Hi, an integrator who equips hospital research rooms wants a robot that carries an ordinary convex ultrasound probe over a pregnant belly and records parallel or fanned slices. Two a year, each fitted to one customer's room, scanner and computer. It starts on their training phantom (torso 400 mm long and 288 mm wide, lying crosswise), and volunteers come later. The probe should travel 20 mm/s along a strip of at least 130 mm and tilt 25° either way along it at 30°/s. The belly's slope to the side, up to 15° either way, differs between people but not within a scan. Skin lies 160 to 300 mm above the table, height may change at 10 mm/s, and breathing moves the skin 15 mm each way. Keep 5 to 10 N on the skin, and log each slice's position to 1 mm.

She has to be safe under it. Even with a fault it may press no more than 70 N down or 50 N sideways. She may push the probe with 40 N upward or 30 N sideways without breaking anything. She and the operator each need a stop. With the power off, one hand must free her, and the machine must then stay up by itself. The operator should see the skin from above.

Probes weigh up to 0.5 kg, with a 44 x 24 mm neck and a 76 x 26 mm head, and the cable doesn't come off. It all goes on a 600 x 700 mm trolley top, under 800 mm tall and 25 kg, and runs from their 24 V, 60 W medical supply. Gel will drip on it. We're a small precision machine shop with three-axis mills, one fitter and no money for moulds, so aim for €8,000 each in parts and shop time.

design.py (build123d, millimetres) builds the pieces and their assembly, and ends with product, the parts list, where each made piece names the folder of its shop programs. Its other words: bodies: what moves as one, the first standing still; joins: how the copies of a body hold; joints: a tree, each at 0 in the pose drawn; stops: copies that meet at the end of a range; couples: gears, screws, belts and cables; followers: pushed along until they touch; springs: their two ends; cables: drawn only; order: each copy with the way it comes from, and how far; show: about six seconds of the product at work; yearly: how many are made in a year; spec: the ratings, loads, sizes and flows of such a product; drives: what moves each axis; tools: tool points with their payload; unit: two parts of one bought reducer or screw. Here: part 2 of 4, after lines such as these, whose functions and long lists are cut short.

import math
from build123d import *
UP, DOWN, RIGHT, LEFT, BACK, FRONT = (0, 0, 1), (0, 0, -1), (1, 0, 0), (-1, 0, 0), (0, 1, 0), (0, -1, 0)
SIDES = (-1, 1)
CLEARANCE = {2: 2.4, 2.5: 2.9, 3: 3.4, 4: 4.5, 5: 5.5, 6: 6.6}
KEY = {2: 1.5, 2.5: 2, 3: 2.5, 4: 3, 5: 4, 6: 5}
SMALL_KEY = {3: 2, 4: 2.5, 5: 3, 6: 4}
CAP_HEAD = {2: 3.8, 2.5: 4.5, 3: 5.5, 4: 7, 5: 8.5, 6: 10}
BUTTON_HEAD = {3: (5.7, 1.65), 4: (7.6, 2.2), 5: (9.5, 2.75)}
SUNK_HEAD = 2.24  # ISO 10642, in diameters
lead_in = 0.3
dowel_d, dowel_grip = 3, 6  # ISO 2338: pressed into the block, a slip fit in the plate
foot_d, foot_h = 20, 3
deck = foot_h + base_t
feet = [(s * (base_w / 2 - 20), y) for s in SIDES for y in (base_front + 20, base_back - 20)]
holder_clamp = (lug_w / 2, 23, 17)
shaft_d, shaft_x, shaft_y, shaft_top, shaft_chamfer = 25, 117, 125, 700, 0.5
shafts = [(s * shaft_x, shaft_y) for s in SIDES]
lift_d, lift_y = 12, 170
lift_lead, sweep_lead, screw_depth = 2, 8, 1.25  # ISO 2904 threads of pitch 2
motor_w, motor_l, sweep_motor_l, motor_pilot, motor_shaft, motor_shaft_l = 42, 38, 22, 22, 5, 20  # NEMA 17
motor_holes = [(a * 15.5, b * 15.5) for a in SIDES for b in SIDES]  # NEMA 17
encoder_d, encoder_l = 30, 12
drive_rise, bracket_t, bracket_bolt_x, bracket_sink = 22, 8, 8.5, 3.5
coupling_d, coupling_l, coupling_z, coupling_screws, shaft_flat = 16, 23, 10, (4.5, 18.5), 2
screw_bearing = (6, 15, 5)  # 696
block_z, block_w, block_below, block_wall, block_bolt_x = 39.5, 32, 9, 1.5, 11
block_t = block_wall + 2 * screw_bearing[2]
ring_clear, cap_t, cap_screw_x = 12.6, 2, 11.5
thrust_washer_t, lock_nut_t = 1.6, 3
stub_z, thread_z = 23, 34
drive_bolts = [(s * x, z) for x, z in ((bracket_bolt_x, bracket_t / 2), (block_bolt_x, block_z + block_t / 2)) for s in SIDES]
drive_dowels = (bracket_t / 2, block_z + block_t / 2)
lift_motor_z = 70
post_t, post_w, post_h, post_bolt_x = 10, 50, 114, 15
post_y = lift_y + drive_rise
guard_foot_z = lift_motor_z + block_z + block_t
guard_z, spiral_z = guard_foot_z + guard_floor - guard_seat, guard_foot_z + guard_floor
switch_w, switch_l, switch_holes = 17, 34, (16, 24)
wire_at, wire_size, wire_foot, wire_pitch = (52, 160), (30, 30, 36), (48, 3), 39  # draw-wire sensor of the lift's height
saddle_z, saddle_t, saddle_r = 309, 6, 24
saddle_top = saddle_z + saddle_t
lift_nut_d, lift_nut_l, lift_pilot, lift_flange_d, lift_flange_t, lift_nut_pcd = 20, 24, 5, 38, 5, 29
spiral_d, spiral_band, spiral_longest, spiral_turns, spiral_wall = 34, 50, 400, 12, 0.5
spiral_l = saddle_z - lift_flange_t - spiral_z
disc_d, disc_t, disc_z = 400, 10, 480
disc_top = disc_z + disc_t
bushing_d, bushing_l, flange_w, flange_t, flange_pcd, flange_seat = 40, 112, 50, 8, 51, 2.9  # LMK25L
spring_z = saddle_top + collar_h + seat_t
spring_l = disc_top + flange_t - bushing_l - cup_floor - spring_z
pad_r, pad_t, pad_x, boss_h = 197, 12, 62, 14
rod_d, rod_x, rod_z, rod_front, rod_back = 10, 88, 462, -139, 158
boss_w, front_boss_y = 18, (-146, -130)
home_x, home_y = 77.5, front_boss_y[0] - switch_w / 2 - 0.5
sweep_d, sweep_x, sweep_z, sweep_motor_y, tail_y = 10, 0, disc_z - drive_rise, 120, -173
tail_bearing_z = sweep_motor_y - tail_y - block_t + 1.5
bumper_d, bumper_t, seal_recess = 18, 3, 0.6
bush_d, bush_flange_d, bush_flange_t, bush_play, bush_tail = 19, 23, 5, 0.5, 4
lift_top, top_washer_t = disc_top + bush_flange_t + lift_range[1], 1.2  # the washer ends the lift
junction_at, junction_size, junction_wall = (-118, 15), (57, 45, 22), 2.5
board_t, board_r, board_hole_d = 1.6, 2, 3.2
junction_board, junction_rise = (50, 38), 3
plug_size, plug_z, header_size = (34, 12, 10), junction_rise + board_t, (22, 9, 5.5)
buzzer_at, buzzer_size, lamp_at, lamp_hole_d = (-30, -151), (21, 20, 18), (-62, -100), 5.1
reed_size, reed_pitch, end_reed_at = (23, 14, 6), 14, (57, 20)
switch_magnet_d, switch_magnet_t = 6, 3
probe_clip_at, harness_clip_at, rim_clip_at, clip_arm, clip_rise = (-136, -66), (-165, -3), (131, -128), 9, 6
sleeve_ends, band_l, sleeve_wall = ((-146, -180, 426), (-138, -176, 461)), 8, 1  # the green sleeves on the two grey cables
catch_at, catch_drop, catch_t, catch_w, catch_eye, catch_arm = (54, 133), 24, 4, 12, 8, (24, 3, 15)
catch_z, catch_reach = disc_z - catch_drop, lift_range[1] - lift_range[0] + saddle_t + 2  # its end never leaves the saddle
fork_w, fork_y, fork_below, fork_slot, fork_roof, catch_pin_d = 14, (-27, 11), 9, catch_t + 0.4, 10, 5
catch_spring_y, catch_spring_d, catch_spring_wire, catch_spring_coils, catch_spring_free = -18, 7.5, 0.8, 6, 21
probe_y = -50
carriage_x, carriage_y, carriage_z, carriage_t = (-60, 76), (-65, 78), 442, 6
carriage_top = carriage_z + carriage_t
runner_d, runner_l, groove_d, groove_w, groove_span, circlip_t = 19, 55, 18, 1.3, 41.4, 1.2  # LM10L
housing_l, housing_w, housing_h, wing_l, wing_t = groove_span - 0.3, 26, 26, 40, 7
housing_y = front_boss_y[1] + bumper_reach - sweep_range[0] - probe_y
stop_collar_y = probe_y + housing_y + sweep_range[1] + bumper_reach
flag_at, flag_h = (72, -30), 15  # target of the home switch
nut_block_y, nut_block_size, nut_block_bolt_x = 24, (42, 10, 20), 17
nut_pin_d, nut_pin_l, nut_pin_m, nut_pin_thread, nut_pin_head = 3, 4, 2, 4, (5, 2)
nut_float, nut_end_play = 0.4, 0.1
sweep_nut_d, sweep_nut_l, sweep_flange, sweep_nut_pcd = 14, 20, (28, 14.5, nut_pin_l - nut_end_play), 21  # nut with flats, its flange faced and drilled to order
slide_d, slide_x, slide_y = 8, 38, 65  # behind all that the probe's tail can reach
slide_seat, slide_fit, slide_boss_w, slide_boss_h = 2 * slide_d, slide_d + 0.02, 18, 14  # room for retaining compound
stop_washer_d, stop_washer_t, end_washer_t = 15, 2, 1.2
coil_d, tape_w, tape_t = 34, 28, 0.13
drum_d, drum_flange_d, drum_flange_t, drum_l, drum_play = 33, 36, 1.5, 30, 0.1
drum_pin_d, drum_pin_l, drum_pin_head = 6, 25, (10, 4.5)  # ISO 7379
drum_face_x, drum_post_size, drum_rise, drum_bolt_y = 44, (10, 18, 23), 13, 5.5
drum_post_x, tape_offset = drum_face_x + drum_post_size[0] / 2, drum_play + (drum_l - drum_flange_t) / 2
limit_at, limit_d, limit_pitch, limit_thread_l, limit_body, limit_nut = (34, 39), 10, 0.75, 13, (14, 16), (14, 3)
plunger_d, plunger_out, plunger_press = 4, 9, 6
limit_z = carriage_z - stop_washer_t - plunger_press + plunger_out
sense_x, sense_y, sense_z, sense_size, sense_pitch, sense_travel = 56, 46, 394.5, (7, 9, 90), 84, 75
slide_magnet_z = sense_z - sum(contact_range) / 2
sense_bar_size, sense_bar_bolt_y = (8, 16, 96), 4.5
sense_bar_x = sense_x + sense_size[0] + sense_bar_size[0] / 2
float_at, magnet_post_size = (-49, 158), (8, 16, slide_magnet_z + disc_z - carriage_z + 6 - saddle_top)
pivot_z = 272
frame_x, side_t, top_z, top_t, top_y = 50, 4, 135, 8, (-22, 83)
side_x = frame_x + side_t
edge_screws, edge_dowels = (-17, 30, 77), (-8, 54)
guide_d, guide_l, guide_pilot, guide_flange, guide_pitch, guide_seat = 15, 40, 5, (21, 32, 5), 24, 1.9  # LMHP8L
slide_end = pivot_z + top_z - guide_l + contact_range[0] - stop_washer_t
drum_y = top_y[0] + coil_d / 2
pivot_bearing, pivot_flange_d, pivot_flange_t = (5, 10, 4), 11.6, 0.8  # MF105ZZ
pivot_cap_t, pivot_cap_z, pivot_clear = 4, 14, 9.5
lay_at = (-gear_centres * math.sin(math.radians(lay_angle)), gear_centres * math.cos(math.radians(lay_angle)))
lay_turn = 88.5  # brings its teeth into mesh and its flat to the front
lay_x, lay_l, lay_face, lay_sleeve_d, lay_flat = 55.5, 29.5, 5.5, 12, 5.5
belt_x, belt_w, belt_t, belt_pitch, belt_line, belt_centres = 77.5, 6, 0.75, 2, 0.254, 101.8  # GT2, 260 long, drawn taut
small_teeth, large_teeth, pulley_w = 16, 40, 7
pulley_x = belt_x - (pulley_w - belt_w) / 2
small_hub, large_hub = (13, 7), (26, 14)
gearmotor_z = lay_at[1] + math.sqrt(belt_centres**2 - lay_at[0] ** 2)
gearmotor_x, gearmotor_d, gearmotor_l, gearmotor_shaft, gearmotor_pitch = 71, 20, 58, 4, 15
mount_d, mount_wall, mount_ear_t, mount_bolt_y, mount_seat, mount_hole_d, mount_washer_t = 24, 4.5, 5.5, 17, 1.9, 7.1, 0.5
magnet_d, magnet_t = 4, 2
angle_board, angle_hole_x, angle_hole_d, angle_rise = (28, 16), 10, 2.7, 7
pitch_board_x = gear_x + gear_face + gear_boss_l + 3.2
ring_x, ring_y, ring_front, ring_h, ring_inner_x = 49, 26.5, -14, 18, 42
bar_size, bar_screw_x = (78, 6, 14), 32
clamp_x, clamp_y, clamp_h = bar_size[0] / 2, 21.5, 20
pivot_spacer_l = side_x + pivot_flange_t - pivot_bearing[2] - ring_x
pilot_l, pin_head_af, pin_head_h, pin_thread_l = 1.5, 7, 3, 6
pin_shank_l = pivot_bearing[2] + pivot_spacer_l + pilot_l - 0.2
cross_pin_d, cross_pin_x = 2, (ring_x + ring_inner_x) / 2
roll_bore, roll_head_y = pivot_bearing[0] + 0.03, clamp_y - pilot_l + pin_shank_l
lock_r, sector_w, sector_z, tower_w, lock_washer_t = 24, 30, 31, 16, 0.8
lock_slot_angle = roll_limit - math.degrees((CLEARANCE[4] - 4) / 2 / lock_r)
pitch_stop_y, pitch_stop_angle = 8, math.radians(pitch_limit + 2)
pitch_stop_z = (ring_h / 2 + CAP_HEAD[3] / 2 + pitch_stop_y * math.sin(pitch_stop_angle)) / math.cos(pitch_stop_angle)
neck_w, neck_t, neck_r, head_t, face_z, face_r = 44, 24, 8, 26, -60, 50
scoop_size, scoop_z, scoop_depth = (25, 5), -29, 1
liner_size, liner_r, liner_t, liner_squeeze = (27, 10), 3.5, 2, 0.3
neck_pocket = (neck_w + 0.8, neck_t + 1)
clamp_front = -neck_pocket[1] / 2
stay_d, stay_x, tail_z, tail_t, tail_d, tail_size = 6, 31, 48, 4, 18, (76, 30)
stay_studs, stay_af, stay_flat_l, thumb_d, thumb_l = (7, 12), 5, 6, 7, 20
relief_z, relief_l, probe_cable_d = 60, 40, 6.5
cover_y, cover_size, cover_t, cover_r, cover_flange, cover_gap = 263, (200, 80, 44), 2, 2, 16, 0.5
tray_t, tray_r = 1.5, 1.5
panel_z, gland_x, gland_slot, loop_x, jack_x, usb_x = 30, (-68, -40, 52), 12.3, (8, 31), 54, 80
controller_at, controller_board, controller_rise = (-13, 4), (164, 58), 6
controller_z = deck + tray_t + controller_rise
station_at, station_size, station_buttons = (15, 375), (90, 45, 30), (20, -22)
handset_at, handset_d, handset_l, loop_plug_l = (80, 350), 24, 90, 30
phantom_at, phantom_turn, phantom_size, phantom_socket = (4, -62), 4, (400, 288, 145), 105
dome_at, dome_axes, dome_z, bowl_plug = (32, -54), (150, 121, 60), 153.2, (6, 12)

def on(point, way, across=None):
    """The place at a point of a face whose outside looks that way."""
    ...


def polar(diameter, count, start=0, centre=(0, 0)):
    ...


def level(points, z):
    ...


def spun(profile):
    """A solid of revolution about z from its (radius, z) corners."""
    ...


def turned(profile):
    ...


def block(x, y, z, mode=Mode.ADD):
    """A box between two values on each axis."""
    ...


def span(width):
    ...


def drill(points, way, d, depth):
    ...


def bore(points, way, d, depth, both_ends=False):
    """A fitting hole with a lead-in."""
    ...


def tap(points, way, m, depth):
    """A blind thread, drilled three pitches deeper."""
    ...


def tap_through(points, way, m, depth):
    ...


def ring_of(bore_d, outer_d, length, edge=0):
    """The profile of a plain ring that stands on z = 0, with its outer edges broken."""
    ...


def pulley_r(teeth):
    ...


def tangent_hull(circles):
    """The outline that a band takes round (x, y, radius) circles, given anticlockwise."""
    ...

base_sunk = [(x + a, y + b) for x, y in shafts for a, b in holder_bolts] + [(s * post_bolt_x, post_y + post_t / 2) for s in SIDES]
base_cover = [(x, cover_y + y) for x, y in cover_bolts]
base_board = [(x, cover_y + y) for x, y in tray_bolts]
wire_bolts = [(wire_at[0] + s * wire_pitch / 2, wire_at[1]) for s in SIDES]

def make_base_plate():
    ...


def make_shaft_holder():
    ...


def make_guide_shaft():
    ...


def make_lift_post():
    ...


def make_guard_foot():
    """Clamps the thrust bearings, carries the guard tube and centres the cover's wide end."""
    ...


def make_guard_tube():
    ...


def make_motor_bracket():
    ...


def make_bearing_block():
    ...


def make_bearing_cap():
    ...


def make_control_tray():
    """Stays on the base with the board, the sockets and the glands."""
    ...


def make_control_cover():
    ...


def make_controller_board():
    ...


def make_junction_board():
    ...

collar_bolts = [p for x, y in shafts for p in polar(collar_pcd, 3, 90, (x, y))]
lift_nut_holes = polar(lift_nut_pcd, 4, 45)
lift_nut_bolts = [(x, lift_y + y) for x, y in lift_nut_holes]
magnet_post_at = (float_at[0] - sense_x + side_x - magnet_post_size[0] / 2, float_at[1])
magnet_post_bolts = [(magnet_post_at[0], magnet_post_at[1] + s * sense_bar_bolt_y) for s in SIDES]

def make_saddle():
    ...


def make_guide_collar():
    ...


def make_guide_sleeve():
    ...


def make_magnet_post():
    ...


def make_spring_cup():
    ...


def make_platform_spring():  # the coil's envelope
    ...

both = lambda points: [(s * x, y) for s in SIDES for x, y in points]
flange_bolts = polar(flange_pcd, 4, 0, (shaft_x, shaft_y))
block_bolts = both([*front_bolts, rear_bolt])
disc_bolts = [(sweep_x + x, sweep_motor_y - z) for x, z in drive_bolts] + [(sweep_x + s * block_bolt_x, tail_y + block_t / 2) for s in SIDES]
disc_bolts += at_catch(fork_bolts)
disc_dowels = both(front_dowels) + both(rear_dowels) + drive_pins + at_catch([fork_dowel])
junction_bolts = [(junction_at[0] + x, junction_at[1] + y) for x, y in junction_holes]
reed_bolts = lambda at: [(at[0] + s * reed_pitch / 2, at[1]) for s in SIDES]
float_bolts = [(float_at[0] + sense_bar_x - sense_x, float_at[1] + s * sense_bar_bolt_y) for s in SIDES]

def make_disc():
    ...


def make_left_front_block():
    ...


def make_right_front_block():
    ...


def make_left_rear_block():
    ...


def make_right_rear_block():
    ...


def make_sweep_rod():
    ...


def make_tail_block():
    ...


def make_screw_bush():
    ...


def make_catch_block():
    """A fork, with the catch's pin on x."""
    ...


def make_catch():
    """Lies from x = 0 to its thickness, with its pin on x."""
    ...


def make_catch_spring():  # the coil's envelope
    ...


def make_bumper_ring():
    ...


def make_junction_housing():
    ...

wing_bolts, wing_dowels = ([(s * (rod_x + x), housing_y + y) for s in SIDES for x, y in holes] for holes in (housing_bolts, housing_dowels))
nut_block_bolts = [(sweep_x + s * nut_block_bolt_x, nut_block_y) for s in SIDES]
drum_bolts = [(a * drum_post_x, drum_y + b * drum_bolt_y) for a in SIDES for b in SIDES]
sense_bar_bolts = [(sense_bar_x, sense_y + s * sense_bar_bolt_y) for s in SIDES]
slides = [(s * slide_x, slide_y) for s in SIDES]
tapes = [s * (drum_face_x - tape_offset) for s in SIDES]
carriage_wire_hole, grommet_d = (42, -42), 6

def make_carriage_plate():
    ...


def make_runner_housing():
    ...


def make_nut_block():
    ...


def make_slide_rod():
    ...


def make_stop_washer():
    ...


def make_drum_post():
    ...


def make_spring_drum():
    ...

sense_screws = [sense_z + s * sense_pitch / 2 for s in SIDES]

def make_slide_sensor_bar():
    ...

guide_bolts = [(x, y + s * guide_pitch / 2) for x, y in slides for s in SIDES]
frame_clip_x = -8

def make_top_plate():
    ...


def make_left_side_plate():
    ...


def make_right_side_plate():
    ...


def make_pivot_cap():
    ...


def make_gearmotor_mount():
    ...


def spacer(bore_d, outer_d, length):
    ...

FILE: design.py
# ---------------------------------------------------------------- gimbal and probe holder

def make_gimbal_ring():
    """Open at the front, where the probe goes in and out."""
    wall, cheek = ring_y - clamp_y, ring_x - ring_inner_x
    with BuildPart() as part:
        with BuildSketch() as plan:
            right = [(ring_inner_x, clamp_y), (ring_inner_x, ring_front), (ring_x, ring_front), (ring_x, ring_y)]
            Polygon(*right, *((-x, y) for x, y in right[::-1]), align=None)
            fillet([v for v in plan.vertices() if abs(v.Y - clamp_y) > 0.01], 1)
            fillet([v for v in plan.vertices() if abs(v.Y - clamp_y) < 0.01], 5.5)
        extrude(amount=ring_h / 2, both=True)
        block(span(sector_w), (clamp_y, ring_y), (ring_h / 2, sector_z))
        with BuildSketch(Plane.XZ):
            SlotArc(Edge.make_circle(lock_r, start_angle=90 - lock_slot_angle, end_angle=90 + lock_slot_angle), CLEARANCE[4])
        extrude(amount=-ring_y, mode=Mode.SUBTRACT)
        bore([(0, ring_y, 0)], BACK, roll_bore, wall)
        bore([(ring_x, 0, 0)], RIGHT, pivot_bearing[0], cheek)
        bore([(-ring_x, 0, 0)], LEFT, pivot_bearing[0], pilot_l)
        tap_through([(-ring_x, 0, 0)], LEFT, 4, cheek)
        drill([(cross_pin_x, 0, ring_h / 2)], UP, cross_pin_d, ring_h)
        tap_through([(s * angle_hole_x, ring_y, 0) for s in SIDES], BACK, 2.5, wall)
    return part.part


liner_y, liner_seat = neck_t / 2 - liner_squeeze, [v + 0.6 for v in liner_size]
liner_depth = liner_y + liner_t - neck_pocket[1] / 2


def make_front_bar():
    """The probe clamp's jaw."""
    length, thick, height = bar_size
    with BuildPart() as part:
        with BuildSketch():
            RectangleRounded(length, height, 1.5)
        extrude(amount=thick)
        with BuildSketch():
            RectangleRounded(*liner_seat, liner_r)
        extrude(amount=liner_depth, mode=Mode.SUBTRACT)
        drill([(s * bar_screw_x, 0, 0) for s in SIDES], DOWN, CLEARANCE[3], thick)
    return part.part


def make_pivot_pin():
    r, tip = pivot_bearing[0] / 2, -pin_shank_l - pin_thread_l
    with BuildPart() as part:
        with BuildSketch():
            RegularPolygon(pin_head_af / 2, 6, major_radius=False)
        extrude(amount=pin_head_h)
        turned([(0, tip), (1.5, tip), (2, tip + 0.5), (2, -pin_shank_l - 1.1), (1.5, -pin_shank_l - 1.1), (1.5, -pin_shank_l), (r - 0.2, -pin_shank_l), (r, 0.2 - pin_shank_l), (r, 0), (0, 0)])
        drill([(0, 0, pin_head_h)], UP, magnet_d + 0.05, magnet_t)
    return part.part


def make_clamp_body():
    back = neck_pocket[1] / 2
    with BuildPart() as part:
        with BuildSketch() as plan:
            right = [(neck_pocket[0] / 2, back), (neck_pocket[0] / 2, clamp_front), (clamp_x, clamp_front), (clamp_x, clamp_y)]
            Polygon(*right, *((-x, y) for x, y in right[::-1]), align=None)
            for y, r in ((clamp_front, 1), (back, neck_r), (clamp_y, 6)):
                fillet([v for v in plan.vertices() if abs(v.Y - y) < 0.01], r)
        extrude(amount=clamp_h / 2, both=True)
        block(span(tower_w), (back, clamp_y), (clamp_h / 2, sector_z))
        with BuildSketch(Plane.XZ.offset(-back)):
            RectangleRounded(*liner_seat, liner_r)
        extrude(amount=-liner_depth, mode=Mode.SUBTRACT)
        bore([(0, clamp_y, 0)], BACK, pivot_bearing[0], pilot_l)
        tap_through([(0, clamp_y, z) for z in (0, lock_r)], BACK, 4, clamp_y - back)
        tap([(s * stay_x, 0, clamp_h / 2) for s in SIDES], UP, 4, stay_studs[0] + 1)
        tap([(s * bar_screw_x, clamp_front, 0) for s in SIDES], FRONT, 3, 7)
    return part.part


def make_liner():
    with BuildPart() as part:
        with BuildSketch():
            RectangleRounded(*liner_size, liner_r)
        extrude(amount=liner_t)
    return part.part


stay_l = tail_z - clamp_h / 2


def make_holder_post():
    r, low, high = stay_d / 2, -stay_studs[0], stay_l + stay_studs[1]
    with BuildPart() as part:
        turned([(0, low), (1.5, low), (2, low + 0.5), (2, -1.3), (1.5, -1.3), (1.5, 0), (r, 0), (r, stay_l), (1.5, stay_l), (1.5, stay_l + 1.3), (2, stay_l + 1.3), (2, high - 0.5), (1.5, high), (0, high)])
        for s in SIDES:
            block(sorted((s * stay_af / 2, s * stay_d)), span(stay_d), (stay_l - stay_flat_l, stay_l), Mode.SUBTRACT)
    return part.part


def make_post_nut():
    r = thumb_d / 2
    with BuildPart() as part:
        turned([(0, 0), (r, 0), (r, thumb_l - 4), (r - 1.5, thumb_l), (0, thumb_l)])
        tap([(0, 0, 0)], DOWN, 4, stay_studs[1] - tail_t + 1.5)
    return part.part


def make_tail_plate():
    with BuildPart() as part:
        with BuildSketch():
            RectangleRounded(*tail_size, 5)
            Circle(tail_d / 2 + 0.2, mode=Mode.SUBTRACT)
            Rectangle(tail_d + 0.4, tail_size[1], align=(Align.CENTER, Align.MAX), mode=Mode.SUBTRACT)  # lets the probe out to the front
            with GridLocations(2 * stay_x, 0, 2, 1):
                Circle(CLEARANCE[4] / 2, mode=Mode.SUBTRACT)
        extrude(amount=tail_t)
    return part.part


# ---------------------------------------------------------------- bought parts

def hexagon(af, z, height, mode=Mode.ADD):
    with BuildSketch(Plane.XY.offset(z)) as section:
        RegularPolygon(af / 2, 6, major_radius=False)
    extrude(section.sketch_local.moved(Pos(0, 0, z)), amount=height, mode=mode)


def shank(m, length):
    return [(0, -length), (0.38 * m, -length), (m / 2, 0.12 * m - length)]


def make_cap_screw(m, length):
    r = CAP_HEAD[m] / 2
    with BuildPart() as part:
        turned([*shank(m, length), (m / 2, 0), (r, 0), (r, 0.9 * m), (r - 0.1 * m, m), (0, m)])
        hexagon(KEY[m], 0.45 * m, m, Mode.SUBTRACT)
    return part.part


def make_button_screw(m, length):
    across, high = BUTTON_HEAD[m]
    with BuildPart() as part:
        with BuildSketch(Plane.XZ):
            with BuildLine():
                Polyline((0.21 * across, high), (0, high), *shank(m, length), (m / 2, 0), (across / 2, 0), (across / 2, 0.15 * high))
                RadiusArc((across / 2, 0.15 * high), (0.21 * across, high), -0.55 * across)
            make_face()
        revolve(axis=Axis.Z)
        hexagon(SMALL_KEY[m], 0.4 * high, high, Mode.SUBTRACT)
    return part.part


def make_sunk_screw(m, length):
    r = SUNK_HEAD * m / 2
    with BuildPart() as part:
        turned([*shank(m, length), (m / 2, m / 2 - r), (r, 0), (0, 0)])
        hexagon(SMALL_KEY[m], -0.44 * m, m, Mode.SUBTRACT)
    return part.part


def make_set_screw(m, length):
    with BuildPart() as part:
        turned([*shank(m, length), (m / 2, 0), (0, 0)])
        hexagon(m / 2, -0.5 * m, m, Mode.SUBTRACT)
    return part.part


def make_shoulder_screw(d, length, m, thread, head_d, head_h):
    """The end of the shoulder is at z = 0, the thread below it."""
    with BuildPart() as part:
        turned([*shank(m, thread), (m / 2, 0), (d / 2, 0), (d / 2, length), (head_d / 2, length), (head_d / 2, length + head_h), (0, length + head_h)])
        hexagon(d / 2, length + 0.3 * head_h, head_h, Mode.SUBTRACT)
    return part.part


def make_nut(m, af, height):
    with BuildPart() as part:
        hexagon(af, 0, height)
        add(spun(ring_of(m, af * 1.16, height, af * 0.08)), mode=Mode.INTERSECT)
    return part.part


def make_standoff(m, af, height):
    with BuildPart() as part:
        hexagon(af, 0, height)
        turned([*shank(m, 6), (m / 2, 0), (0, 0)])
        drill([(0, 0, height)], UP, m, 5)
    return part.part


def make_foot():
    with BuildPart() as part:
        turned([(0, -foot_h), (0.42 * foot_d, -foot_h), (foot_d / 2, 0), (0, 0)])
    return part.part


def make_thumb_screw(length):
    """DIN 464, M4."""
    with BuildPart() as part:
        turned([*shank(4, length), (2, 0), (4, 0), (4, 6), (7.6, 6), (8, 6.4), (8, 9.1), (7.6, 9.5), (0, 9.5)])
    return part.part


def make_dowel(d, length):
    with BuildPart() as part:
        turned(ring_of(0, d, length, lead_in))
    return part.part


def make_inner_ring(size):
    bore_d, outer_d, width = size
    return spacer(bore_d, bore_d + 0.32 * (outer_d - bore_d), width)


def make_outer_ring(size, flange=False):
    bore_d, outer_d, width = size
    shield, land, r = (bore_d + 0.34 * (outer_d - bore_d)) / 2, (bore_d + 0.68 * (outer_d - bore_d)) / 2, outer_d / 2
    rim = [(r, width - pivot_flange_t), (pivot_flange_d / 2, width - pivot_flange_t), (pivot_flange_d / 2, width)] if flange else [(r, width)]
    with BuildPart() as part:
        turned([(shield, 0.3), (land, 0.3), (land, 0), (r, 0), *rim, (land, width), (land, width - 0.3), (shield, width - 0.3)])
    return part.part


def ball_bushing(shaft, outer_d, low, high):
    """The sleeve of a linear ball bushing, with the recesses of its end seals."""
    r, seal, big = shaft / 2 + 0.02, (shaft + 2 * outer_d) / 6, outer_d / 2
    turned([(r, low + seal_recess), (seal, low + seal_recess), (seal, low), (big - 0.4, low), (big, low + 0.4), (big, high), (seal, high), (seal, high - seal_recess), (r, high - seal_recess)])


def make_platform_bushing():
    with BuildPart() as part:
        with BuildSketch():
            Rectangle(flange_w, flange_w, rotation=45)
            Circle(31, mode=Mode.INTERSECT)
            Circle(bushing_d / 2 - 1, mode=Mode.SUBTRACT)
        extrude(amount=flange_t)
        ball_bushing(shaft_d, bushing_d, flange_t - bushing_l, flange_t)
        drill(level(polar(flange_pcd, 4), flange_t), UP, CLEARANCE[5], flange_t)
        drill(level(polar(flange_pcd, 4), flange_t), UP, 9, flange_t - flange_seat)
    return part.part


def make_sweep_bushing():
    with BuildPart() as part:
        ball_bushing(rod_d, runner_d, *span(runner_l))
        for z in (groove_span / 2, -groove_span / 2 - groove_w):
            add(spun(ring_of(groove_d, runner_d + 1, groove_w)).moved(Pos(0, 0, z)), mode=Mode.SUBTRACT)
    return part.part


def make_circlip():
    with BuildPart() as part:
        with BuildSketch():
            with Locations((0, -0.5)):
                Circle(groove_d / 2 + 2)
            with Locations((0, groove_d / 2 + 1.2)):
                RectangleRounded(10, 4.6, 1.8)
            Circle(groove_d / 2, mode=Mode.SUBTRACT)
            Rectangle(1.5, groove_d, align=(Align.CENTER, Align.MIN), mode=Mode.SUBTRACT)
            with Locations(*[(s * 2.8, groove_d / 2 + 1.5) for s in SIDES]):
                Circle(1, mode=Mode.SUBTRACT)
        extrude(amount=circlip_t)
    return part.part


def make_slide_bushing():
    """The flange's bearing face is at z = 0, the sleeve above it and the pilot below."""
    width, length, thick = guide_flange
    with BuildPart() as part:
        with BuildSketch():
            add(tangent_hull([(0, -guide_pitch / 2, 4), (0, 0, width / 2), (0, guide_pitch / 2, 4), (0, 0, width / 2)]))
            Circle(guide_d / 2 - 1, mode=Mode.SUBTRACT)
        extrude(amount=thick)
        ball_bushing(slide_d, guide_d, -guide_pilot, guide_l)
        holes = [(0, s * guide_pitch / 2, thick) for s in SIDES]
        drill(holes, UP, CLEARANCE[3], thick)
        drill(holes, UP, 6, thick - guide_seat)
    return part.part


def make_stepper(length):
    with BuildPart() as part:
        block(span(motor_w), span(motor_w), (-length, 0))
        chamfer(part.edges().filter_by(Axis.Z), 3.5)
        with BuildSketch(Plane.XY.offset(-9)):
            Rectangle(motor_w + 2, motor_w + 2)
            Rectangle(50, 50, rotation=45, mode=Mode.SUBTRACT)
        extrude(amount=18 - length, mode=Mode.SUBTRACT)  # the lamination stack between the end bells
        turned(ring_of(0, motor_pilot, 2))
        add(spun(ring_of(0, encoder_d, encoder_l, 1)).moved(Pos(0, 0, -length - encoder_l + 1)))
        block((-motor_w / 2 - 6, -motor_w / 2), span(16), (-length, 8 - length))  # keyed socket
        block((-motor_w / 2 - 6, -motor_w / 2 - 1), span(13), (2 - length, 6 - length), Mode.SUBTRACT)
        drill([(0, 0, 2)], UP, motor_shaft + 0.1, 22)
        drill(level(motor_holes, 0), UP, 3, 4.5)
    return part.part


def make_stepper_shaft():
    with BuildPart() as part:
        turned([*shank(motor_shaft, 19.9), (motor_shaft / 2, motor_shaft_l - lead_in), (motor_shaft / 2 - lead_in, motor_shaft_l), (0, motor_shaft_l)])
        block((shaft_flat, motor_shaft), span(motor_shaft), (5, motor_shaft_l), Mode.SUBTRACT)
    return part.part


def make_coupling():
    with BuildPart() as part:
        turned(ring_of(motor_shaft, coupling_d, coupling_l, 0.5))
        for k, z in enumerate((8.5, 10.3, 12.1, 13.9)):
            block(sorted((-(-1) ** k * 4.5, (-1) ** k * coupling_d)), span(coupling_d), (z, z + 0.6), Mode.SUBTRACT)
        drill([(coupling_d / 2, 0, z) for z in coupling_screws], RIGHT, 3, coupling_d / 2)
    return part.part


def make_lead_screw(d, end, journal=0):
    """In the drive's frame, with its ends machined as the catalogue offers them."""
    seat, r, shoulder = block_z + block_t, screw_bearing[0] / 2, min(d / 2 - screw_depth, 4.5)  # the shoulders lie within the thread's root
    neck = [(shoulder, seat + 4), (d / 2, seat + 5.5)]
    tail_end = [(d / 2, end - 3), (shoulder, end - 1.5), (shoulder, end), (r - 0.01, end), (r - 0.01, end + journal - lead_in), (r - lead_in, end + journal), (0, end + journal)]
    tip = tail_end if journal else [(d / 2, end - 1), (d / 2 - 1, end), (0, end)]
    with BuildPart() as part:
        turned([(0, stub_z), (motor_shaft / 2 - lead_in, stub_z), (motor_shaft / 2, stub_z + lead_in), (motor_shaft / 2, thread_z), (r, thread_z + 0.5), (r, seat), (shoulder, seat), *neck, *tip])
        block((shaft_flat, motor_shaft), span(motor_shaft), (stub_z, thread_z - 1), Mode.SUBTRACT)
        if not journal:
            drill([(0, 0, end)], UP, 5, 12)
    return part.part


def make_lift_nut():
    """The pilot stands in the saddle; the body hangs below the flange and centres the cover's narrow end."""
    r, body, end = lift_d / 2 + 0.05, lift_nut_d / 2, lift_pilot - lift_nut_l
    with BuildPart() as part:
        turned([(r, end), (body - 0.5, end), (body, end + 0.5), (body, -lift_flange_t), (lift_flange_d / 2, -lift_flange_t), (lift_flange_d / 2, 0), (body, 0),
                (body, lift_pilot - 0.5), (body - 0.5, lift_pilot), (r, lift_pilot)])
        tap_through(level(lift_nut_holes, 0), UP, 4, lift_flange_t)
    return part.part


def make_screw_cover():  # the envelope of its overlapping turns
    wide, narrow = spiral_d / 2, lift_nut_d / 2 + 0.1
    step, rise = (wide - spiral_wall - narrow) / spiral_turns, spiral_l / spiral_turns
    with BuildPart() as part:
        turned([(wide - spiral_wall, 0), *((wide - k * step, (k + end) * rise) for k in range(spiral_turns) for end in (0, 1)), (narrow, spiral_l)])
    return part.part


def make_sweep_nut():
    across, flats, thick = sweep_flange
    with BuildPart() as part:
        with BuildSketch():
            Circle(across / 2)
            Rectangle(across, flats, mode=Mode.INTERSECT)
        extrude(amount=-thick)
        turned(ring_of(0, sweep_nut_d, sweep_nut_l - thick))
        drill([(0, 0, -thick)], DOWN, sweep_d + 0.1, sweep_nut_l)
        drill([(s * sweep_nut_pcd / 2, 0, 0) for s in SIDES], UP, nut_pin_d + 2 * nut_float, thick)
    return part.part


def make_set_collar():
    with BuildPart() as part:
        turned(ring_of(rod_d, 20, 10, 0.5))
        drill([(10, 0, 5)], RIGHT, 5, 10)
    return part.part


def make_home_switch():
    """Its sensing face is at z = 0."""
    with BuildPart() as part:
        block(span(switch_w), span(switch_w), (-switch_l, 0))
        fillet(part.edges().filter_by(Axis.Z), 1.5)
        add(spun(ring_of(0, 6, 4)).moved(Pos(0, 0, -switch_l - 4)))
        drill([(0, switch_w / 2, -z) for z in switch_holes], BACK, 3.2, switch_w)
    return part.part


def make_reed_switch():
    with BuildPart() as part:
        with BuildSketch():
            RectangleRounded(*reed_size[:2], 1)
        extrude(amount=reed_size[2])
        drill(level(reed_bolts((0, 0)), 0), DOWN, 3.2, reed_size[2])
    return part.part


def make_height_switch():
    """The end of its threaded barrel is at z = 0."""
    (d, length), r = limit_body, limit_d / 2
    with BuildPart() as part:
        turned([(0, 0), (r - 0.5, 0), (r, 0.5), (r, limit_thread_l), (d / 2, limit_thread_l), (d / 2, limit_thread_l + length), (0, limit_thread_l + length)])
        drill([(0, 0, 0)], DOWN, plunger_d + 0.1, 2 * plunger_out)
    return part.part


def make_height_plunger():
    r = plunger_d / 2
    with BuildPart() as part:
        turned([(0, -plunger_out), (r - 1, -plunger_out), (r, 1 - plunger_out), (r, plunger_out), (0, plunger_out)])
    return part.part


def make_wire_sensor():
    width, depth, height = wire_size
    with BuildPart() as part:
        block(span(width), span(depth), (0, height))
        fillet(part.edges().filter_by(Axis.X).group_by(Axis.Z)[-1], 8)
        block(span(wire_foot[0]), span(depth), (0, wire_foot[1]))
        add(spun(ring_of(0, 8, 6)).moved(Pos(0, 0, height)))
        block(span(8), (depth / 2, depth / 2 + 4), (12, 18))  # keyed socket
        drill([(s * wire_pitch / 2, 0, wire_foot[1]) for s in SIDES], UP, CLEARANCE[3], wire_foot[1])
    return part.part


def make_stop_station():
    length, depth, height = station_size
    with BuildPart() as part:
        with BuildSketch():
            RectangleRounded(length, depth, 5)
        extrude(amount=height)
        chamfer(part.edges().group_by(Axis.Z)[-1], 2)
        drill([(x, 0, height) for x in station_buttons], UP, 16, 10)
    return part.part


def make_button(head):
    with BuildPart() as part:
        turned([(0, -10), (8, -10), (8, 0), *head])
    return part.part


def make_handset():
    """Its lead leaves at z = 0, and the thumb's button is at the other end."""
    r = handset_d / 2
    with BuildPart() as part:
        turned([(0, 0), (4, 0), (r, 16), (r, handset_l - 8), (r - 2, handset_l - 6), (7, handset_l - 6), (7, handset_l), (0, handset_l)])
    return part.part


def make_loop_plug():
    """Its spigot lies below z = 0, in the socket."""
    with BuildPart() as part:
        turned([(0, -6), (3, -6), (3, 0), (5, 0), (5, 9), (4.5, 9), (4.5, loop_plug_l - 8), (3, loop_plug_l), (0, loop_plug_l)])
    return part.part


def make_buzzer():
    width, depth, height = buzzer_size
    with BuildPart() as part:
        with BuildSketch():
            RectangleRounded(width, depth, 3)
        extrude(amount=height)
        chamfer(part.edges().group_by(Axis.Z)[-1], 1.5)
        drill([(0, -depth / 2, height / 2)], FRONT, 3, 2)
        block((0, 8), (0, 5), (height, height + 4))  # keyed socket
    return part.part


def make_lamp():
    with BuildPart() as part:
        turned([(0, 0), (2.9, 0), (2.9, 1), (2.5, 1), (2.5, 6.1), (0, 6.1)])
        with Locations((0, 0, 6.1)):
            Sphere(2.5)
        block(span(3), span(0.5), (-4, 0))
    return part.part


def make_grommet():
    with BuildPart() as part:
        turned([(1.6, -carriage_t), (grommet_d / 2 - 0.3, -carriage_t), (grommet_d / 2 + 0.12, 1 - carriage_t), (grommet_d / 2 + 0.12, 0), (4.5, 0), (4.5, 1.2), (1.6, 1.2)])
    return part.part


def make_harness_connector():
    width, depth, height = plug_size
    with BuildPart() as part:
        block(span(width), (-depth, 0), (0, height))
        chamfer(part.edges().group_by(Axis.Y)[0], 1)
        block(span(header_size[0]), (0, header_size[1]), (0, header_size[2]))
    return part.part


def make_cable_clip(cable_d):
    """A P-clip: its screw is at the origin, and the cable runs along y beside it."""
    r = cable_d / 2
    with BuildPart() as part:
        with BuildSketch(Plane.XZ):
            with Locations((clip_arm, r + 1)):
                Circle(r + 1)
            with Locations((-4, 0)):
                Rectangle(clip_arm + 4, 2, align=Align.MIN)
            with Locations((clip_arm, r + 1)):
                Circle(r, mode=Mode.SUBTRACT)
        extrude(amount=4, both=True)
        drill([(0, 0, 2)], UP, 3.2, 2)
    return part.part


def make_cable_sleeve(length):
    with BuildPart() as part:
        turned(ring_of(probe_cable_d, probe_cable_d + 2 * sleeve_wall, length, 0.5))
    return part.part


def make_spring_tape():  # drawn straight, without its bow
    """The drawn-out end of a constant-force spring; its eye is at the origin."""
    with BuildPart() as part:
        block(span(tape_w), (-tape_t, 0), (-3.5, carriage_top + drum_rise - pivot_z - top_z - top_t / 2))
        drill([(0, 0, 0)], BACK, 3.2, tape_t)
    return part.part


def make_slide_sensor():
    thick, width, length = sense_size
    with BuildPart() as part:
        block((0, thick), span(width), span(length))
        block((2, 5), span(6), (-length / 2 - 4, -length / 2))  # keyed socket
        drill([(thick, 0, s * sense_pitch / 2) for s in SIDES], RIGHT, 2, 5)
    return part.part


def make_gearmotor():
    r = gearmotor_d / 2
    with BuildPart() as part:
        turned([(0, -gearmotor_l), (r - 1, -gearmotor_l), (r, 1 - gearmotor_l), (r, -21), (r - 0.5, -21), (r - 0.5, -20), (r, -20), (r, 0), (3.5, 0), (3.5, 1), (0, 1)])
        block(span(5), span(8), (-gearmotor_l - 3, -gearmotor_l))  # keyed socket
        drill([(0, 0, 1)], UP, gearmotor_shaft + 0.1, 11)
        drill([(0, s * gearmotor_pitch / 2, 0) for s in SIDES], UP, 2.5, 5)
    return part.part


def make_gearmotor_shaft():
    with BuildPart() as part:
        turned([*shank(gearmotor_shaft, 9.9), (gearmotor_shaft / 2, 19), (0, 19)])
        block((1.5, gearmotor_shaft), span(gearmotor_shaft), (4, 19), Mode.SUBTRACT)
    return part.part


def make_pulley(teeth, bore_d, hub):
    """A GT2 pulley: its teeth begin at z = 0, its hub lies below them."""
    r, (hub_d, hub_l) = pulley_r(teeth), hub
    with BuildPart() as part:
        with BuildSketch():
            Circle(r)
            with PolarLocations(r - 0.2, teeth):
                Circle(0.56, mode=Mode.SUBTRACT)
        extrude(amount=pulley_w)
        turned([(0, -1 - hub_l), (hub_d / 2 - 0.5, -1 - hub_l), (hub_d / 2, -0.5 - hub_l), (hub_d / 2, -1), (r + 1.7, -1), (r + 1.7, 0), (0, 0)])
        turned([(0, pulley_w), (r + 1.7, pulley_w), (r + 1.7, pulley_w + 1), (0, pulley_w + 1)])
        drill([(0, 0, pulley_w + 1)], UP, bore_d, pulley_w + hub_l + 2)
        drill([(hub_d / 2, 0, -1 - hub_l / 2)], RIGHT, 3, hub_d / 2)
    return part.part


def make_belt():
    wheels = lambda more: [(*lay_at, pulley_r(large_teeth) + more), (0, gearmotor_z, pulley_r(small_teeth) + more)]
    with BuildPart() as part:
        with BuildSketch(Plane.YZ):
            add(tangent_hull(wheels(belt_t)))
            add(tangent_hull(wheels(0)), mode=Mode.SUBTRACT)
        extrude(amount=belt_w)
    return part.part


def make_panel_part(m, thread_l, head, body):
    """A socket for a round panel hole: head above z = 0 as (radius, z) corners, body below as (diameter, length)."""
    with BuildPart() as part:
        turned([(0, -body[1]), (body[0] / 2, -body[1]), (body[0] / 2, -thread_l), (m / 2, -thread_l), (m / 2, 0), *head])
    return part.part


def make_gland():
    with BuildPart() as part:
        turned([(0, -8), (6, -8), (6, 5.5), (8.4, 5.5), (8.4, 16), (6, 22), (0, 22)])
        hexagon(15, 0, 3.5)
        drill([(0, 0, 22)], UP, probe_cable_d, 30)
    return part.part


def make_probe():
    """Convex probe; the origin lies in its neck, where pitch and roll cross."""
    centre = face_z + face_r
    fan = lambda r, a: (r * math.sin(math.radians(a)), centre - r * math.cos(math.radians(a)))
    with BuildPart() as part:
        for radius, angle, thick, edge in ((face_r - 6, 56, head_t, 6), (face_r, 46, 17, 5)):  # housing, then nose with the lens
            with BuildSketch(Plane.XZ) as outline:
                with BuildLine():
                    corner, shoulder = fan(radius, angle), (38 if thick == head_t else 33, -24)
                    ThreePointArc((-corner[0], corner[1]), fan(radius, 0), corner)
                    Polyline(corner, shoulder, (0, -6.5), (-shoulder[0], shoulder[1]), (-corner[0], corner[1]))
                make_face()
                fillet(outline.vertices(), edge + 0.5)
            head = extrude(amount=thick / 2, both=True, mode=Mode.PRIVATE)
            add(head.fillet(edge, [e for e in head.edges() if abs(abs(e.center().Y) - thick / 2) < 0.01]))
        for s in SIDES:  # finger scoops
            with BuildSketch(Plane.XZ.offset(s * head_t / 2)), Locations((0, scoop_z)):
                Ellipse(*scoop_size)
            extrude(amount=-s * scoop_depth, mode=Mode.SUBTRACT)
        with BuildSketch(Plane.XY.offset(-20)):
            RectangleRounded(neck_w, neck_t, neck_r)
        extrude(amount=20 + clamp_h / 2)
        for z, width, thick, r in ((clamp_h / 2, neck_w, neck_t, neck_r), (28, 41, 23.5, 8), (42, 37, 22, 8), (tail_z, 30, 20, 8)):
            with BuildSketch(Plane.XY.offset(z)):
                RectangleRounded(width, thick, r)
        loft()
        turned([(0, tail_z), (tail_d / 2, tail_z), (tail_d / 2, relief_z - 3), (tail_d / 2 - 1.5, relief_z), (0, relief_z)])
    return part.part


def make_strain_relief():
    with BuildPart() as part:
        turned([(0, 0), (7, 0), (6, 10), (4.8, relief_l - 1), (4, relief_l), (0, relief_l)])
    return part.part


def make_probe_connector():
    with BuildPart() as part:
        block(span(50), (0, 85), (0, 20))
        fillet(part.edges(), 4)
    return part.part


def make_phantom_torso():
    length, depth, height = phantom_size
    with BuildPart() as part:
        with BuildSketch(Plane.YZ) as section:
            Rectangle(depth, height, align=(Align.CENTER, Align.MIN))
            fillet(section.vertices().group_by(Axis.Y)[-1], 75)
        extrude(amount=length / 2, both=True)
        fillet([e for e in part.edges() if abs(e.center().X) > length / 2 - 1 and e.center().Z > 1], 8)
        with BuildSketch(Plane.XY.offset(phantom_socket)), Locations(dome_in_phantom):
            Ellipse(dome_axes[0] + 4.2, dome_axes[1] + 4.2)
            Rectangle(88, depth, align=(Align.CENTER, Align.MAX))
        extrude(amount=height, mode=Mode.SUBTRACT)
        with BuildSketch(Plane.YZ.offset(-length / 2)), Locations((0, height + 36)):
            Circle(50)
        extrude(amount=length / 4, mode=Mode.SUBTRACT)
    return part.part


dome_in_phantom = tuple(Vector(dome_at[0] - phantom_at[0], dome_at[1] - phantom_at[1]).rotate(Axis.Z, -phantom_turn))[:2]
bowl_h = dome_z - deck - phantom_socket


def make_phantom_bowl():
    with BuildPart() as part:
        with BuildSketch():
            Ellipse(dome_axes[0] + 4, dome_axes[1] + 4)
        extrude(amount=bowl_h)
        drill([(0, -dome_axes[1] - 4, bowl_h - bowl_plug[1])], FRONT, bowl_plug[0], 2)
    return part.part


def make_phantom_dome():
    with BuildPart() as part:
        with BuildSketch(Plane.XZ):
            Ellipse(dome_axes[0], dome_axes[2])
            Rectangle(dome_axes[0], dome_axes[2], align=Align.MIN, mode=Mode.INTERSECT)
        revolve(axis=Axis.Z)
        scale(by=(1, dome_axes[1] / dome_axes[0], 1), about=(0, 0, 0))
    return part.part


# ---------------------------------------------------------------- places

lift_drive = Pos(0, lift_y, lift_motor_z)
sweep_drive = Pos(sweep_x, sweep_motor_y, sweep_z) * Rot(90, 0, 0)
drives = (lift_drive, sweep_drive)
tail = on((sweep_x, tail_y, sweep_z), BACK, LEFT)
platform = Pos(0, 0, disc_z)
junction = Pos(*junction_at, disc_top)
catch = Pos(*catch_at, catch_z)

carriage = Pos(0, probe_y, carriage_z)
pivot = Pos(0, probe_y, pivot_z)
lay_axis = pivot * on((lay_x, *lay_at), RIGHT, UP) * Rot(0, 0, lay_turn)
gearmotor_axis = pivot * on((gearmotor_x, 0, gearmotor_z), RIGHT, UP)
large_pulley = lay_axis * Pos(0, 0, pulley_x - lay_x)
small_pulley = pivot * on((pulley_x + pulley_w, 0, gearmotor_z), LEFT, UP)
box = Pos(0, cover_y, deck)
panel = lambda x, side: box * on((x, side * cover_size[1] / 2, panel_z), (0, side, 0), RIGHT)
station = Pos(*station_at, 0)
loop_sockets = [panel(x, 1) for x in loop_x]
behind_panel = Rot(180, 0, 0) * Pos(0, 0, tray_t)
pivot_faces = [pivot * on((s * ring_x, 0, 0), (s, 0, 0), UP) for s in SIDES]
roll_head, roll_lock = (pivot * on(p, BACK, UP) for p in ((0, roll_head_y, 0), (0, ring_y, lock_r)))
pin_head_z = pivot_spacer_l + pivot_bearing[2]
angle_boards = [pivot * on((0, ring_y + angle_rise + board_t, 0), FRONT, RIGHT), pivot * on((pitch_board_x + board_t, 0, 0), LEFT, FRONT)]
drum_faces = [carriage * on((s * drum_face_x, drum_y, carriage_t + drum_rise), (-s, 0, 0)) for s in SIDES]
height_switch = Pos(limit_at[0], probe_y + limit_at[1], limit_z)
sensor_frames = (Pos(), Pos(float_at[0] - sense_x, float_at[1] - probe_y - sense_y, disc_z - carriage_z))  # the carriage's sensor, and the same set under the disc
runners = [on((s * rod_x, probe_y + housing_y, rod_z), BACK, UP) for s in SIDES]
set_collars = [on((s * rod_x, stop_collar_y, rod_z), BACK, (s, 0, 0)) for s in SIDES]
home_switch = on((home_x, home_y, disc_z - pad_t - switch_w / 2), LEFT, BACK)
clips = [on((-home_x - switch_holes[0], home_y, disc_z - pad_t), DOWN, FRONT), pivot * on((frame_clip_x, top_y[0], top_z + top_t / 2), FRONT, DOWN),
         on((*rim_clip_at, disc_z), DOWN, RIGHT)]
connector_at = (-192, 268, 0)
probe_clip, harness_clip = Pos(*probe_clip_at, disc_top), on((*harness_clip_at, disc_top + clip_rise), UP, FRONT)
sleeve_way = tuple(b - a for a, b in zip(*sleeve_ends))
band_at = (harness_clip_at[0] + 4.5, harness_clip_at[1] - clip_arm, disc_top + clip_rise + probe_cable_d / 2 + 1)

if __name__ == "__main__":
    cap, round_head, sunk, grub = make_cap_screw, make_button_screw, make_sunk_screw, make_set_screw
    many = lambda places, piece: [place * piece for place in places]
    at = lambda points, way, frame=Pos(): [frame * on(p, way) for p in points]
    assembly = Compound(children=[
        Pos(0, 0, foot_h) * make_base_plate(),  # Base plate-1
        *many(at(level(feet, foot_h), UP), make_foot()),  # Foot
        *many([Pos(x, y, deck) for x, y in shafts], make_shaft_holder()),  # Shaft holder
        *many([Pos(x, y, deck) for x, y in shafts], make_guide_shaft()),  # Guide shaft
        *many([Pos(x, y, deck) * on(holder_clamp, RIGHT) for x, y in shafts], cap(6, 30)),  # Shaft clamp screw
        *many(at(level(base_sunk, foot_h), DOWN), sunk(6, 20)),  # Base screw
        Pos(0, post_y, deck) * make_lift_post(),  # Lift post-1
        *many([lift_drive * on((x, drive_rise + post_t + 0.8, z), BACK) for x, z in drive_bolts] + at(level(disc_bolts, disc_top + 0.8), UP), round_head(4, 18)),  # Mounting screw
        *many(at(level(block_bolts, disc_top + 0.8), UP), round_head(4, 20)),  # Block screw
        *many([lift_drive * on((x, drive_rise + post_t, z), BACK) for x, z in drive_bolts], spacer(4.3, 9, 0.8)),  # Post washer
        *many(at(level(block_bolts + disc_bolts, disc_top), UP), spacer(4.3, 9, 0.8)),  # Disc washer
        *many([lift_drive * on((0, drive_rise + post_t, z), FRONT) for z in drive_dowels] + at(level(disc_dowels, disc_top), DOWN), make_dowel(dowel_d, disc_t + dowel_grip)),  # Dowel
        lift_drive * make_stepper(motor_l),  # Stepper-1
        sweep_drive * make_stepper(sweep_motor_l),  # Sweep stepper-1
        lift_drive * make_stepper_shaft(),  # Stepper shaft-1
        sweep_drive * make_stepper_shaft(),  # Sweep stepper shaft-1
        *many(drives, make_motor_bracket()),  # Motor bracket
        *many([d * Pos(x, y, bracket_t - bracket_sink) for d in drives for x, y in motor_holes], cap(3, 8)),  # Stepper screw
        *many([d * Pos(0, 0, coupling_z) for d in drives], make_coupling()),  # Coupling
        *many([d * on((shaft_flat + 5, 0, coupling_z + z), RIGHT) for d in drives for z in coupling_screws], grub(3, 5)),  # Coupling screw
        *many([d * Pos(0, 0, block_z) for d in drives], make_bearing_block()),  # Bearing block
        tail * make_tail_block(),  # Tail block-1
        *many(screw_bearings := [d * Pos(0, 0, block_z + block_wall + k * screw_bearing[2]) for d in drives for k in (0, 1)] + [sweep_drive * Pos(0, 0, tail_bearing_z)], make_outer_ring(screw_bearing)),  # Screw bearing outer
        *many(screw_bearings, make_inner_ring(screw_bearing)),  # Screw bearing inner
        sweep_drive * Pos(0, 0, block_z + block_t) * make_bearing_cap(),  # Bearing cap-1
        *many([sweep_drive * Pos(s * cap_screw_x, 0, block_z + block_t + cap_t) for s in SIDES], round_head(3, 8)),  # Bearing cap screw
        Pos(0, lift_y, guard_foot_z) * make_guard_foot(),  # Guard foot-1
        *many([Pos(s * cap_screw_x, lift_y, spiral_z) for s in SIDES], cap(3, 16)),  # Guard screw
        Pos(0, lift_y, guard_z) * make_guard_tube(),  # Guard tube-1
        Pos(0, lift_y, spiral_z) * make_screw_cover(),  # Screw cover-1
        *many([d * Pos(0, 0, block_z + block_wall - thrust_washer_t) for d in drives], spacer(6.4, 11, thrust_washer_t)),  # Thrust washer
        *many([d * Pos(0, 0, block_z + block_wall - thrust_washer_t - lock_nut_t) for d in drives], make_nut(6, 10, lock_nut_t)),  # Lock nut
        lift_drive * make_lead_screw(lift_d, lift_top - lift_motor_z),  # Lift screw-1
        Pos(0, lift_y, lift_top) * spacer(5.3, 15, top_washer_t),  # Top stop washer-1
        Pos(0, lift_y, lift_top + top_washer_t) * round_head(5, 10),  # Top stop screw-1
        Pos(0, lift_y, saddle_z) * make_lift_nut(),  # Lift nut-1
        Pos(*wire_at, deck) * make_wire_sensor(),  # Wire sensor-1
        *many(at(level(wire_bolts, deck + wire_foot[1]), UP), cap(3, 10)),  # Wire sensor screw
        on((*wire_at, saddle_z), DOWN) * round_head(3, 6),  # Wire screw-1
        home_switch * make_home_switch(),  # Home switch-1
        *many([home_switch * on((0, switch_w / 2, -z), BACK) for z in switch_holes], cap(3, 25)),  # Home switch screw
        box * make_control_tray(),  # Control tray-1
        box * make_control_cover(),  # Control cover-1
        *many(at(level(base_cover, deck + cover_t), UP), round_head(4, 10)),  # Cover screw
        box * Pos(*controller_at, controller_z - deck) * make_controller_board(),  # Controller board-1
        *many(at(level(base_board, deck + tray_t), UP), make_standoff(3, 5.5, controller_rise)),  # Board standoff
        *many(at(level(base_board, controller_z + board_t), UP), round_head(3, 6)),  # Board screw
        *many([panel(x, -1) for x in gland_x], make_gland()),  # Gland
        *many([panel(x, -1) * behind_panel for x in gland_x], make_nut(12, 18, 6)),  # Gland nut
        panel(jack_x, 1) * make_panel_part(8, 8, [(5, 0), (5, 2), (2.8, 2), (2.8, -7), (0, -7)], (6.5, 13)),  # Supply socket-1
        panel(jack_x, 1) * behind_panel * make_nut(8, 13, 4),  # Supply socket nut-1
        *many(loop_sockets, make_panel_part(8, 8, [(5, 0), (5, 2), (3, 2), (3, -5.5), (0, -5.5)], (6.5, 13))),  # Handset socket
        *many([place * behind_panel for place in loop_sockets], make_nut(8, 13, 4)),  # Handset socket nut
        *many([place * Pos(0, 0, 2) for place in loop_sockets], make_loop_plug()),  # Handset plug
        panel(usb_x, 1) * make_panel_part(16, 8, [(10, 0), (10, 2), (4.5, 2), (4.5, -6), (0, -6)], (14, 9)),  # USB socket-1
        panel(usb_x, 1) * behind_panel * make_nut(16, 19, 4),  # Panel nut-1
        station * make_stop_station(),  # Stop station-1
        station * Pos(station_buttons[0], 0, station_size[2]) * make_button([(10.5, 0), (10.5, 7), (8, 7), (8, 11), (14.5, 11), (14.5, 17), (11, 20), (0, 21)]),  # Stop button-1
        station * Pos(station_buttons[1], 0, station_size[2]) * make_button([(9, 0), (9, 2), (6, 2), (6, 1.5), (0, 1.5)]),  # Reset button-1
        on((*handset_at, handset_d / 2), RIGHT) * make_handset(),  # Handset-1
        Pos(0, shaft_y, saddle_z) * make_saddle(),  # Saddle-1
        *many(at(level(lift_nut_bolts, saddle_top), UP), cap(4, 10)),  # Lift nut screw
        *many([Pos(x, y, saddle_top) for x, y in shafts], make_guide_collar()),  # Guide collar
        *many(at(level(collar_bolts, saddle_z), DOWN), cap(3, 12)),  # Collar screw
        *many([Pos(x, y, saddle_z) for x, y in shafts], make_guide_sleeve()),  # Guide sleeve
        *many([Pos(x, y, spring_z) for x, y in shafts], make_platform_spring()),  # Platform spring
        *many([Pos(x, y, spring_z + spring_l) for x, y in shafts], make_spring_cup()),  # Spring cup
        *many([Pos(x, y, disc_top) for x, y in shafts], make_platform_bushing()),  # Platform bushing
        *many(at(level(both(flange_bolts), disc_top + flange_seat), UP), cap(5, 25)),  # Bushing screw
        platform * make_disc(),  # Disc-1
        platform * make_left_front_block(),  # Left front block-1
        platform * make_right_front_block(),  # Right front block-1
        platform * make_left_rear_block(),  # Left rear block-1
        platform * make_right_rear_block(),  # Right rear block-1
        Pos(0, lift_y, disc_top) * make_screw_bush(),  # Screw bush-1
        catch * make_catch_block(),  # Catch block-1
        catch * Pos(-catch_t / 2, 0, 0) * make_catch(),  # Catch-1
        catch * on((-fork_w / 2, 0, 0), RIGHT) * make_dowel(catch_pin_d, fork_w),  # Catch pin-1
        catch * Pos(0, catch_spring_y, -catch_arm[1]) * make_catch_spring(),  # Catch spring-1
        *many([on((s * rod_x, rod_front, rod_z), BACK) for s in SIDES], make_sweep_rod()),  # Sweep rod
        *many([on((s * rod_x, front_boss_y[0], rod_z), FRONT) for s in SIDES], sunk(4, 16)),  # Sweep rod screw
        *many([on((s * rod_x, y, rod_z), BACK) for s in SIDES for y in (front_boss_y[1], stop_collar_y - bumper_t)], make_bumper_ring()),  # Bumper ring
        *many(set_collars, make_set_collar()),  # Set collar
        *many([c * on((rod_d / 2 + 5, 0, 5), RIGHT) for c in set_collars], grub(5, 5)),  # Set collar screw
        sweep_drive * make_lead_screw(sweep_d, tail_bearing_z, screw_bearing[2] + 1),  # Sweep screw-1
        Pos(sweep_x, probe_y + nut_block_y + nut_block_size[1] / 2, sweep_z) * Rot(90, 0, 0) * make_sweep_nut(),  # Sweep nut-1
        junction * make_junction_housing(),  # Junction housing-1
        junction * Pos(0, 0, junction_rise) * make_junction_board(),  # Junction board-1
        *many(at(level(junction_bolts, disc_top), UP), spacer(3.2, 6, junction_rise)),  # Junction spacer
        *many(at(level(junction_bolts, disc_top + junction_size[2]), UP), sunk(3, 30)),  # Junction screw
        junction * Pos(0, -junction_board[1] / 2, plug_z) * make_harness_connector(),  # Harness connector-1
        Pos(*buzzer_at, disc_top) * make_buzzer(),  # Buzzer-1
        Pos(*lamp_at, disc_z - 1) * make_lamp(),  # Lamp-1
        on((*end_reed_at, disc_z), DOWN, RIGHT) * make_reed_switch(),  # Reed switch-1
        *many(at(level(reed_bolts(end_reed_at), disc_z - reed_size[2]), DOWN), round_head(3, 12)),  # Reed screw
        *many([probe_clip, harness_clip], make_cable_clip(probe_cable_d)),  # Lead clip
        on(sleeve_ends[0], sleeve_way) * make_cable_sleeve(math.hypot(*sleeve_way)),  # Cable sleeve-1
        on(band_at, RIGHT) * make_cable_sleeve(band_l),  # Harness sleeve-1
        Pos(*harness_clip_at, disc_top) * make_standoff(3, 5.5, clip_rise),  # Clip standoff-1
        harness_clip * Pos(0, 0, 2) * round_head(3, 6),  # Harness clip screw-1
        *many(clips, make_cable_clip(4)),  # Loom clip
        *many([c * Pos(0, 0, 2) for c in (probe_clip, *clips)], round_head(3, 8)),  # Clip screw
        carriage * make_carriage_plate(),  # Carriage plate-1
        *many([carriage * on((s * rod_x, housing_y, carriage_t), UP, (s, 0, 0)) for s in SIDES], make_runner_housing()),  # Runner housing
        *many(at(level(wing_bolts, carriage_t + wing_t), UP, carriage), cap(4, 12)),  # Housing screw
        *many(at(level(wing_dowels, 0), UP, carriage), make_dowel(dowel_d, side_t + dowel_grip)),  # Housing dowel
        carriage * Pos(*flag_at, carriage_t) * make_standoff(4, 7, flag_h),  # Home flag-1
        carriage * Pos(*carriage_wire_hole, carriage_t) * make_grommet(),  # Grommet-1
        height_switch * make_height_switch(),  # Height switch-1
        height_switch * make_height_plunger(),  # Height plunger-1
        carriage * Pos(*limit_at, carriage_t) * make_nut(limit_d, *limit_nut),  # Height switch nut-1
        *many(runners, make_sweep_bushing()),  # Sweep bushing
        *many([r * Pos(0, 0, z) for r in runners for z in (-groove_span / 2 - circlip_t, groove_span / 2)] + [Pos(0, lift_y, disc_z - bush_play - circlip_t)], make_circlip()),  # Circlip
        carriage * Pos(sweep_x, nut_block_y, carriage_t) * make_nut_block(),  # Nut block-1
        *many(at([(sweep_x + s * sweep_nut_pcd / 2, probe_y + nut_block_y + nut_block_size[1] / 2, sweep_z) for s in SIDES], BACK),
              make_shoulder_screw(nut_pin_d, nut_pin_l, nut_pin_m, nut_pin_thread, *nut_pin_head)),  # Sweep nut screw
        *many([carriage * Pos(s * drum_post_x, drum_y, carriage_t) for s in SIDES], make_drum_post()),  # Drum post
        *many(at(level(nut_block_bolts + drum_bolts, 0), DOWN, carriage) + at(level(sense_bar_bolts, carriage_t), UP, carriage), sunk(3, 12)),  # Carriage screw
        *many([d * Pos(0, 0, drum_play) for d in drum_faces], make_spring_drum()),  # Spring drum
        *many(drum_faces, make_shoulder_screw(drum_pin_d, drum_pin_l, 5, 9.5, *drum_pin_head)),  # Drum pin
        *many([d * Pos(0, 0, tape_offset - tape_w / 2) for d in drum_faces], spacer(drum_d, coil_d, tape_w)),  # Spring coil
        *many([pivot * Pos(x, top_y[0], top_z + top_t / 2) for x in tapes], make_spring_tape()),  # Spring tape
        *many(at([(x, top_y[0] - tape_t, top_z + top_t / 2) for x in tapes], FRONT, pivot), round_head(3, 6)),  # Tape screw
        *many([Pos(x, probe_y + y, slide_end) for x, y in slides], make_slide_rod()),  # Slide rod
        *many(at(level(slides, carriage_t + slide_boss_h), UP, carriage), sunk(4, 12)),  # Slide rod screw
        *many([Pos(x, probe_y + y, z) for z in (carriage_z - stop_washer_t, slide_end) for x, y in slides], make_stop_washer()),  # Stop washer
        *many([on((x, probe_y + y, slide_end), DOWN) for x, y in slides], spacer(4.3, stop_washer_d, end_washer_t)),  # Rod end washer
        *many([on((x, probe_y + y, slide_end - end_washer_t), DOWN) for x, y in slides], round_head(4, 10)),  # Rod end screw
        *many([f * carriage * Pos(sense_bar_x, sense_y, 0) for f in sensor_frames], make_slide_sensor_bar()),  # Slide sensor bar
        *many([f * Pos(sense_x, probe_y + sense_y, sense_z) for f in sensor_frames], make_slide_sensor()),  # Slide sensor
        *many([f * on((side_x, probe_y + sense_y, slide_magnet_z), LEFT) for f in sensor_frames], spacer(0, switch_magnet_d, switch_magnet_t)),  # Slide magnet
        *many([f * on((sense_bar_x + sense_bar_size[0] / 2, probe_y + sense_y, z), RIGHT) for f in sensor_frames for z in sense_screws], cap(2, 12)),  # Slide sensor screw
        Pos(*magnet_post_at, saddle_top) * make_magnet_post(),  # Magnet post-1
        *many(at(level(magnet_post_bolts, saddle_z), DOWN), cap(3, 12)),  # Magnet post screw
        *many(at(level(float_bolts, disc_top), UP), spacer(3.2, 7, mount_washer_t)),  # Float sensor washer
        *many(at(level(float_bolts, disc_top + mount_washer_t), UP), cap(3, 16)),  # Float sensor screw
        pivot * Pos(0, 0, top_z) * make_top_plate(),  # Top plate-1
        *many([pivot * on((x, y, top_z), DOWN, RIGHT) for x, y in slides], make_slide_bushing()),  # Slide bushing
        *many(at(level(guide_bolts, top_z - guide_seat), DOWN, pivot), cap(3, 8)),  # Slide bushing screw
        pivot * Pos(-side_x, 0, 0) * make_left_side_plate(),  # Left side plate-1
        pivot * Pos(frame_x, 0, 0) * make_right_side_plate(),  # Right side plate-1
        *many([pivot * on((s * side_x, y, top_z + top_t / 2), (s, 0, 0)) for s in SIDES for y in edge_screws], round_head(3, 10)),  # Frame screw
        *many([pivot * on((s * side_x, y, top_z + top_t / 2), (-s, 0, 0)) for s in SIDES for y in edge_dowels], make_dowel(dowel_d, side_t + dowel_grip)),  # Frame dowel
        pivot * on((-side_x, 0, 0), LEFT, UP) * make_pivot_cap(),  # Pivot cap-1
        *many(at([(-side_x - pivot_cap_t, 0, s * pivot_cap_z) for s in SIDES], LEFT, pivot), cap(3, 8)),  # Pivot cap screw
        pivot * on((side_x, 0, gearmotor_z), RIGHT, UP) * make_gearmotor_mount(),  # Gearmotor mount-1
        *many(mount_seats := at([(side_x + mount_ear_t, s * mount_bolt_y, gearmotor_z) for s in SIDES], RIGHT, pivot), spacer(3.2, 7, mount_washer_t)),  # Mount washer
        *many([seat * Pos(0, 0, mount_washer_t) for seat in mount_seats], cap(3, 10)),  # Mount screw
        *many(at([(-frame_x, pitch_stop_y, s * pitch_stop_z) for s in SIDES], RIGHT, pivot), cap(3, 4)),  # Pitch stop screw
        gearmotor_axis * make_gearmotor(),  # Gearmotor-1
        gearmotor_axis * make_gearmotor_shaft(),  # Gearmotor shaft-1
        *many([gearmotor_axis * Pos(0, s * gearmotor_pitch / 2, mount_seat) for s in SIDES], cap(2.5, 6)),  # Gearmotor screw
        small_pulley * make_pulley(small_teeth, gearmotor_shaft, small_hub),  # Motor pulley-1
        large_pulley * make_pulley(large_teeth, lay_sleeve_d, large_hub),  # Lay pulley-1
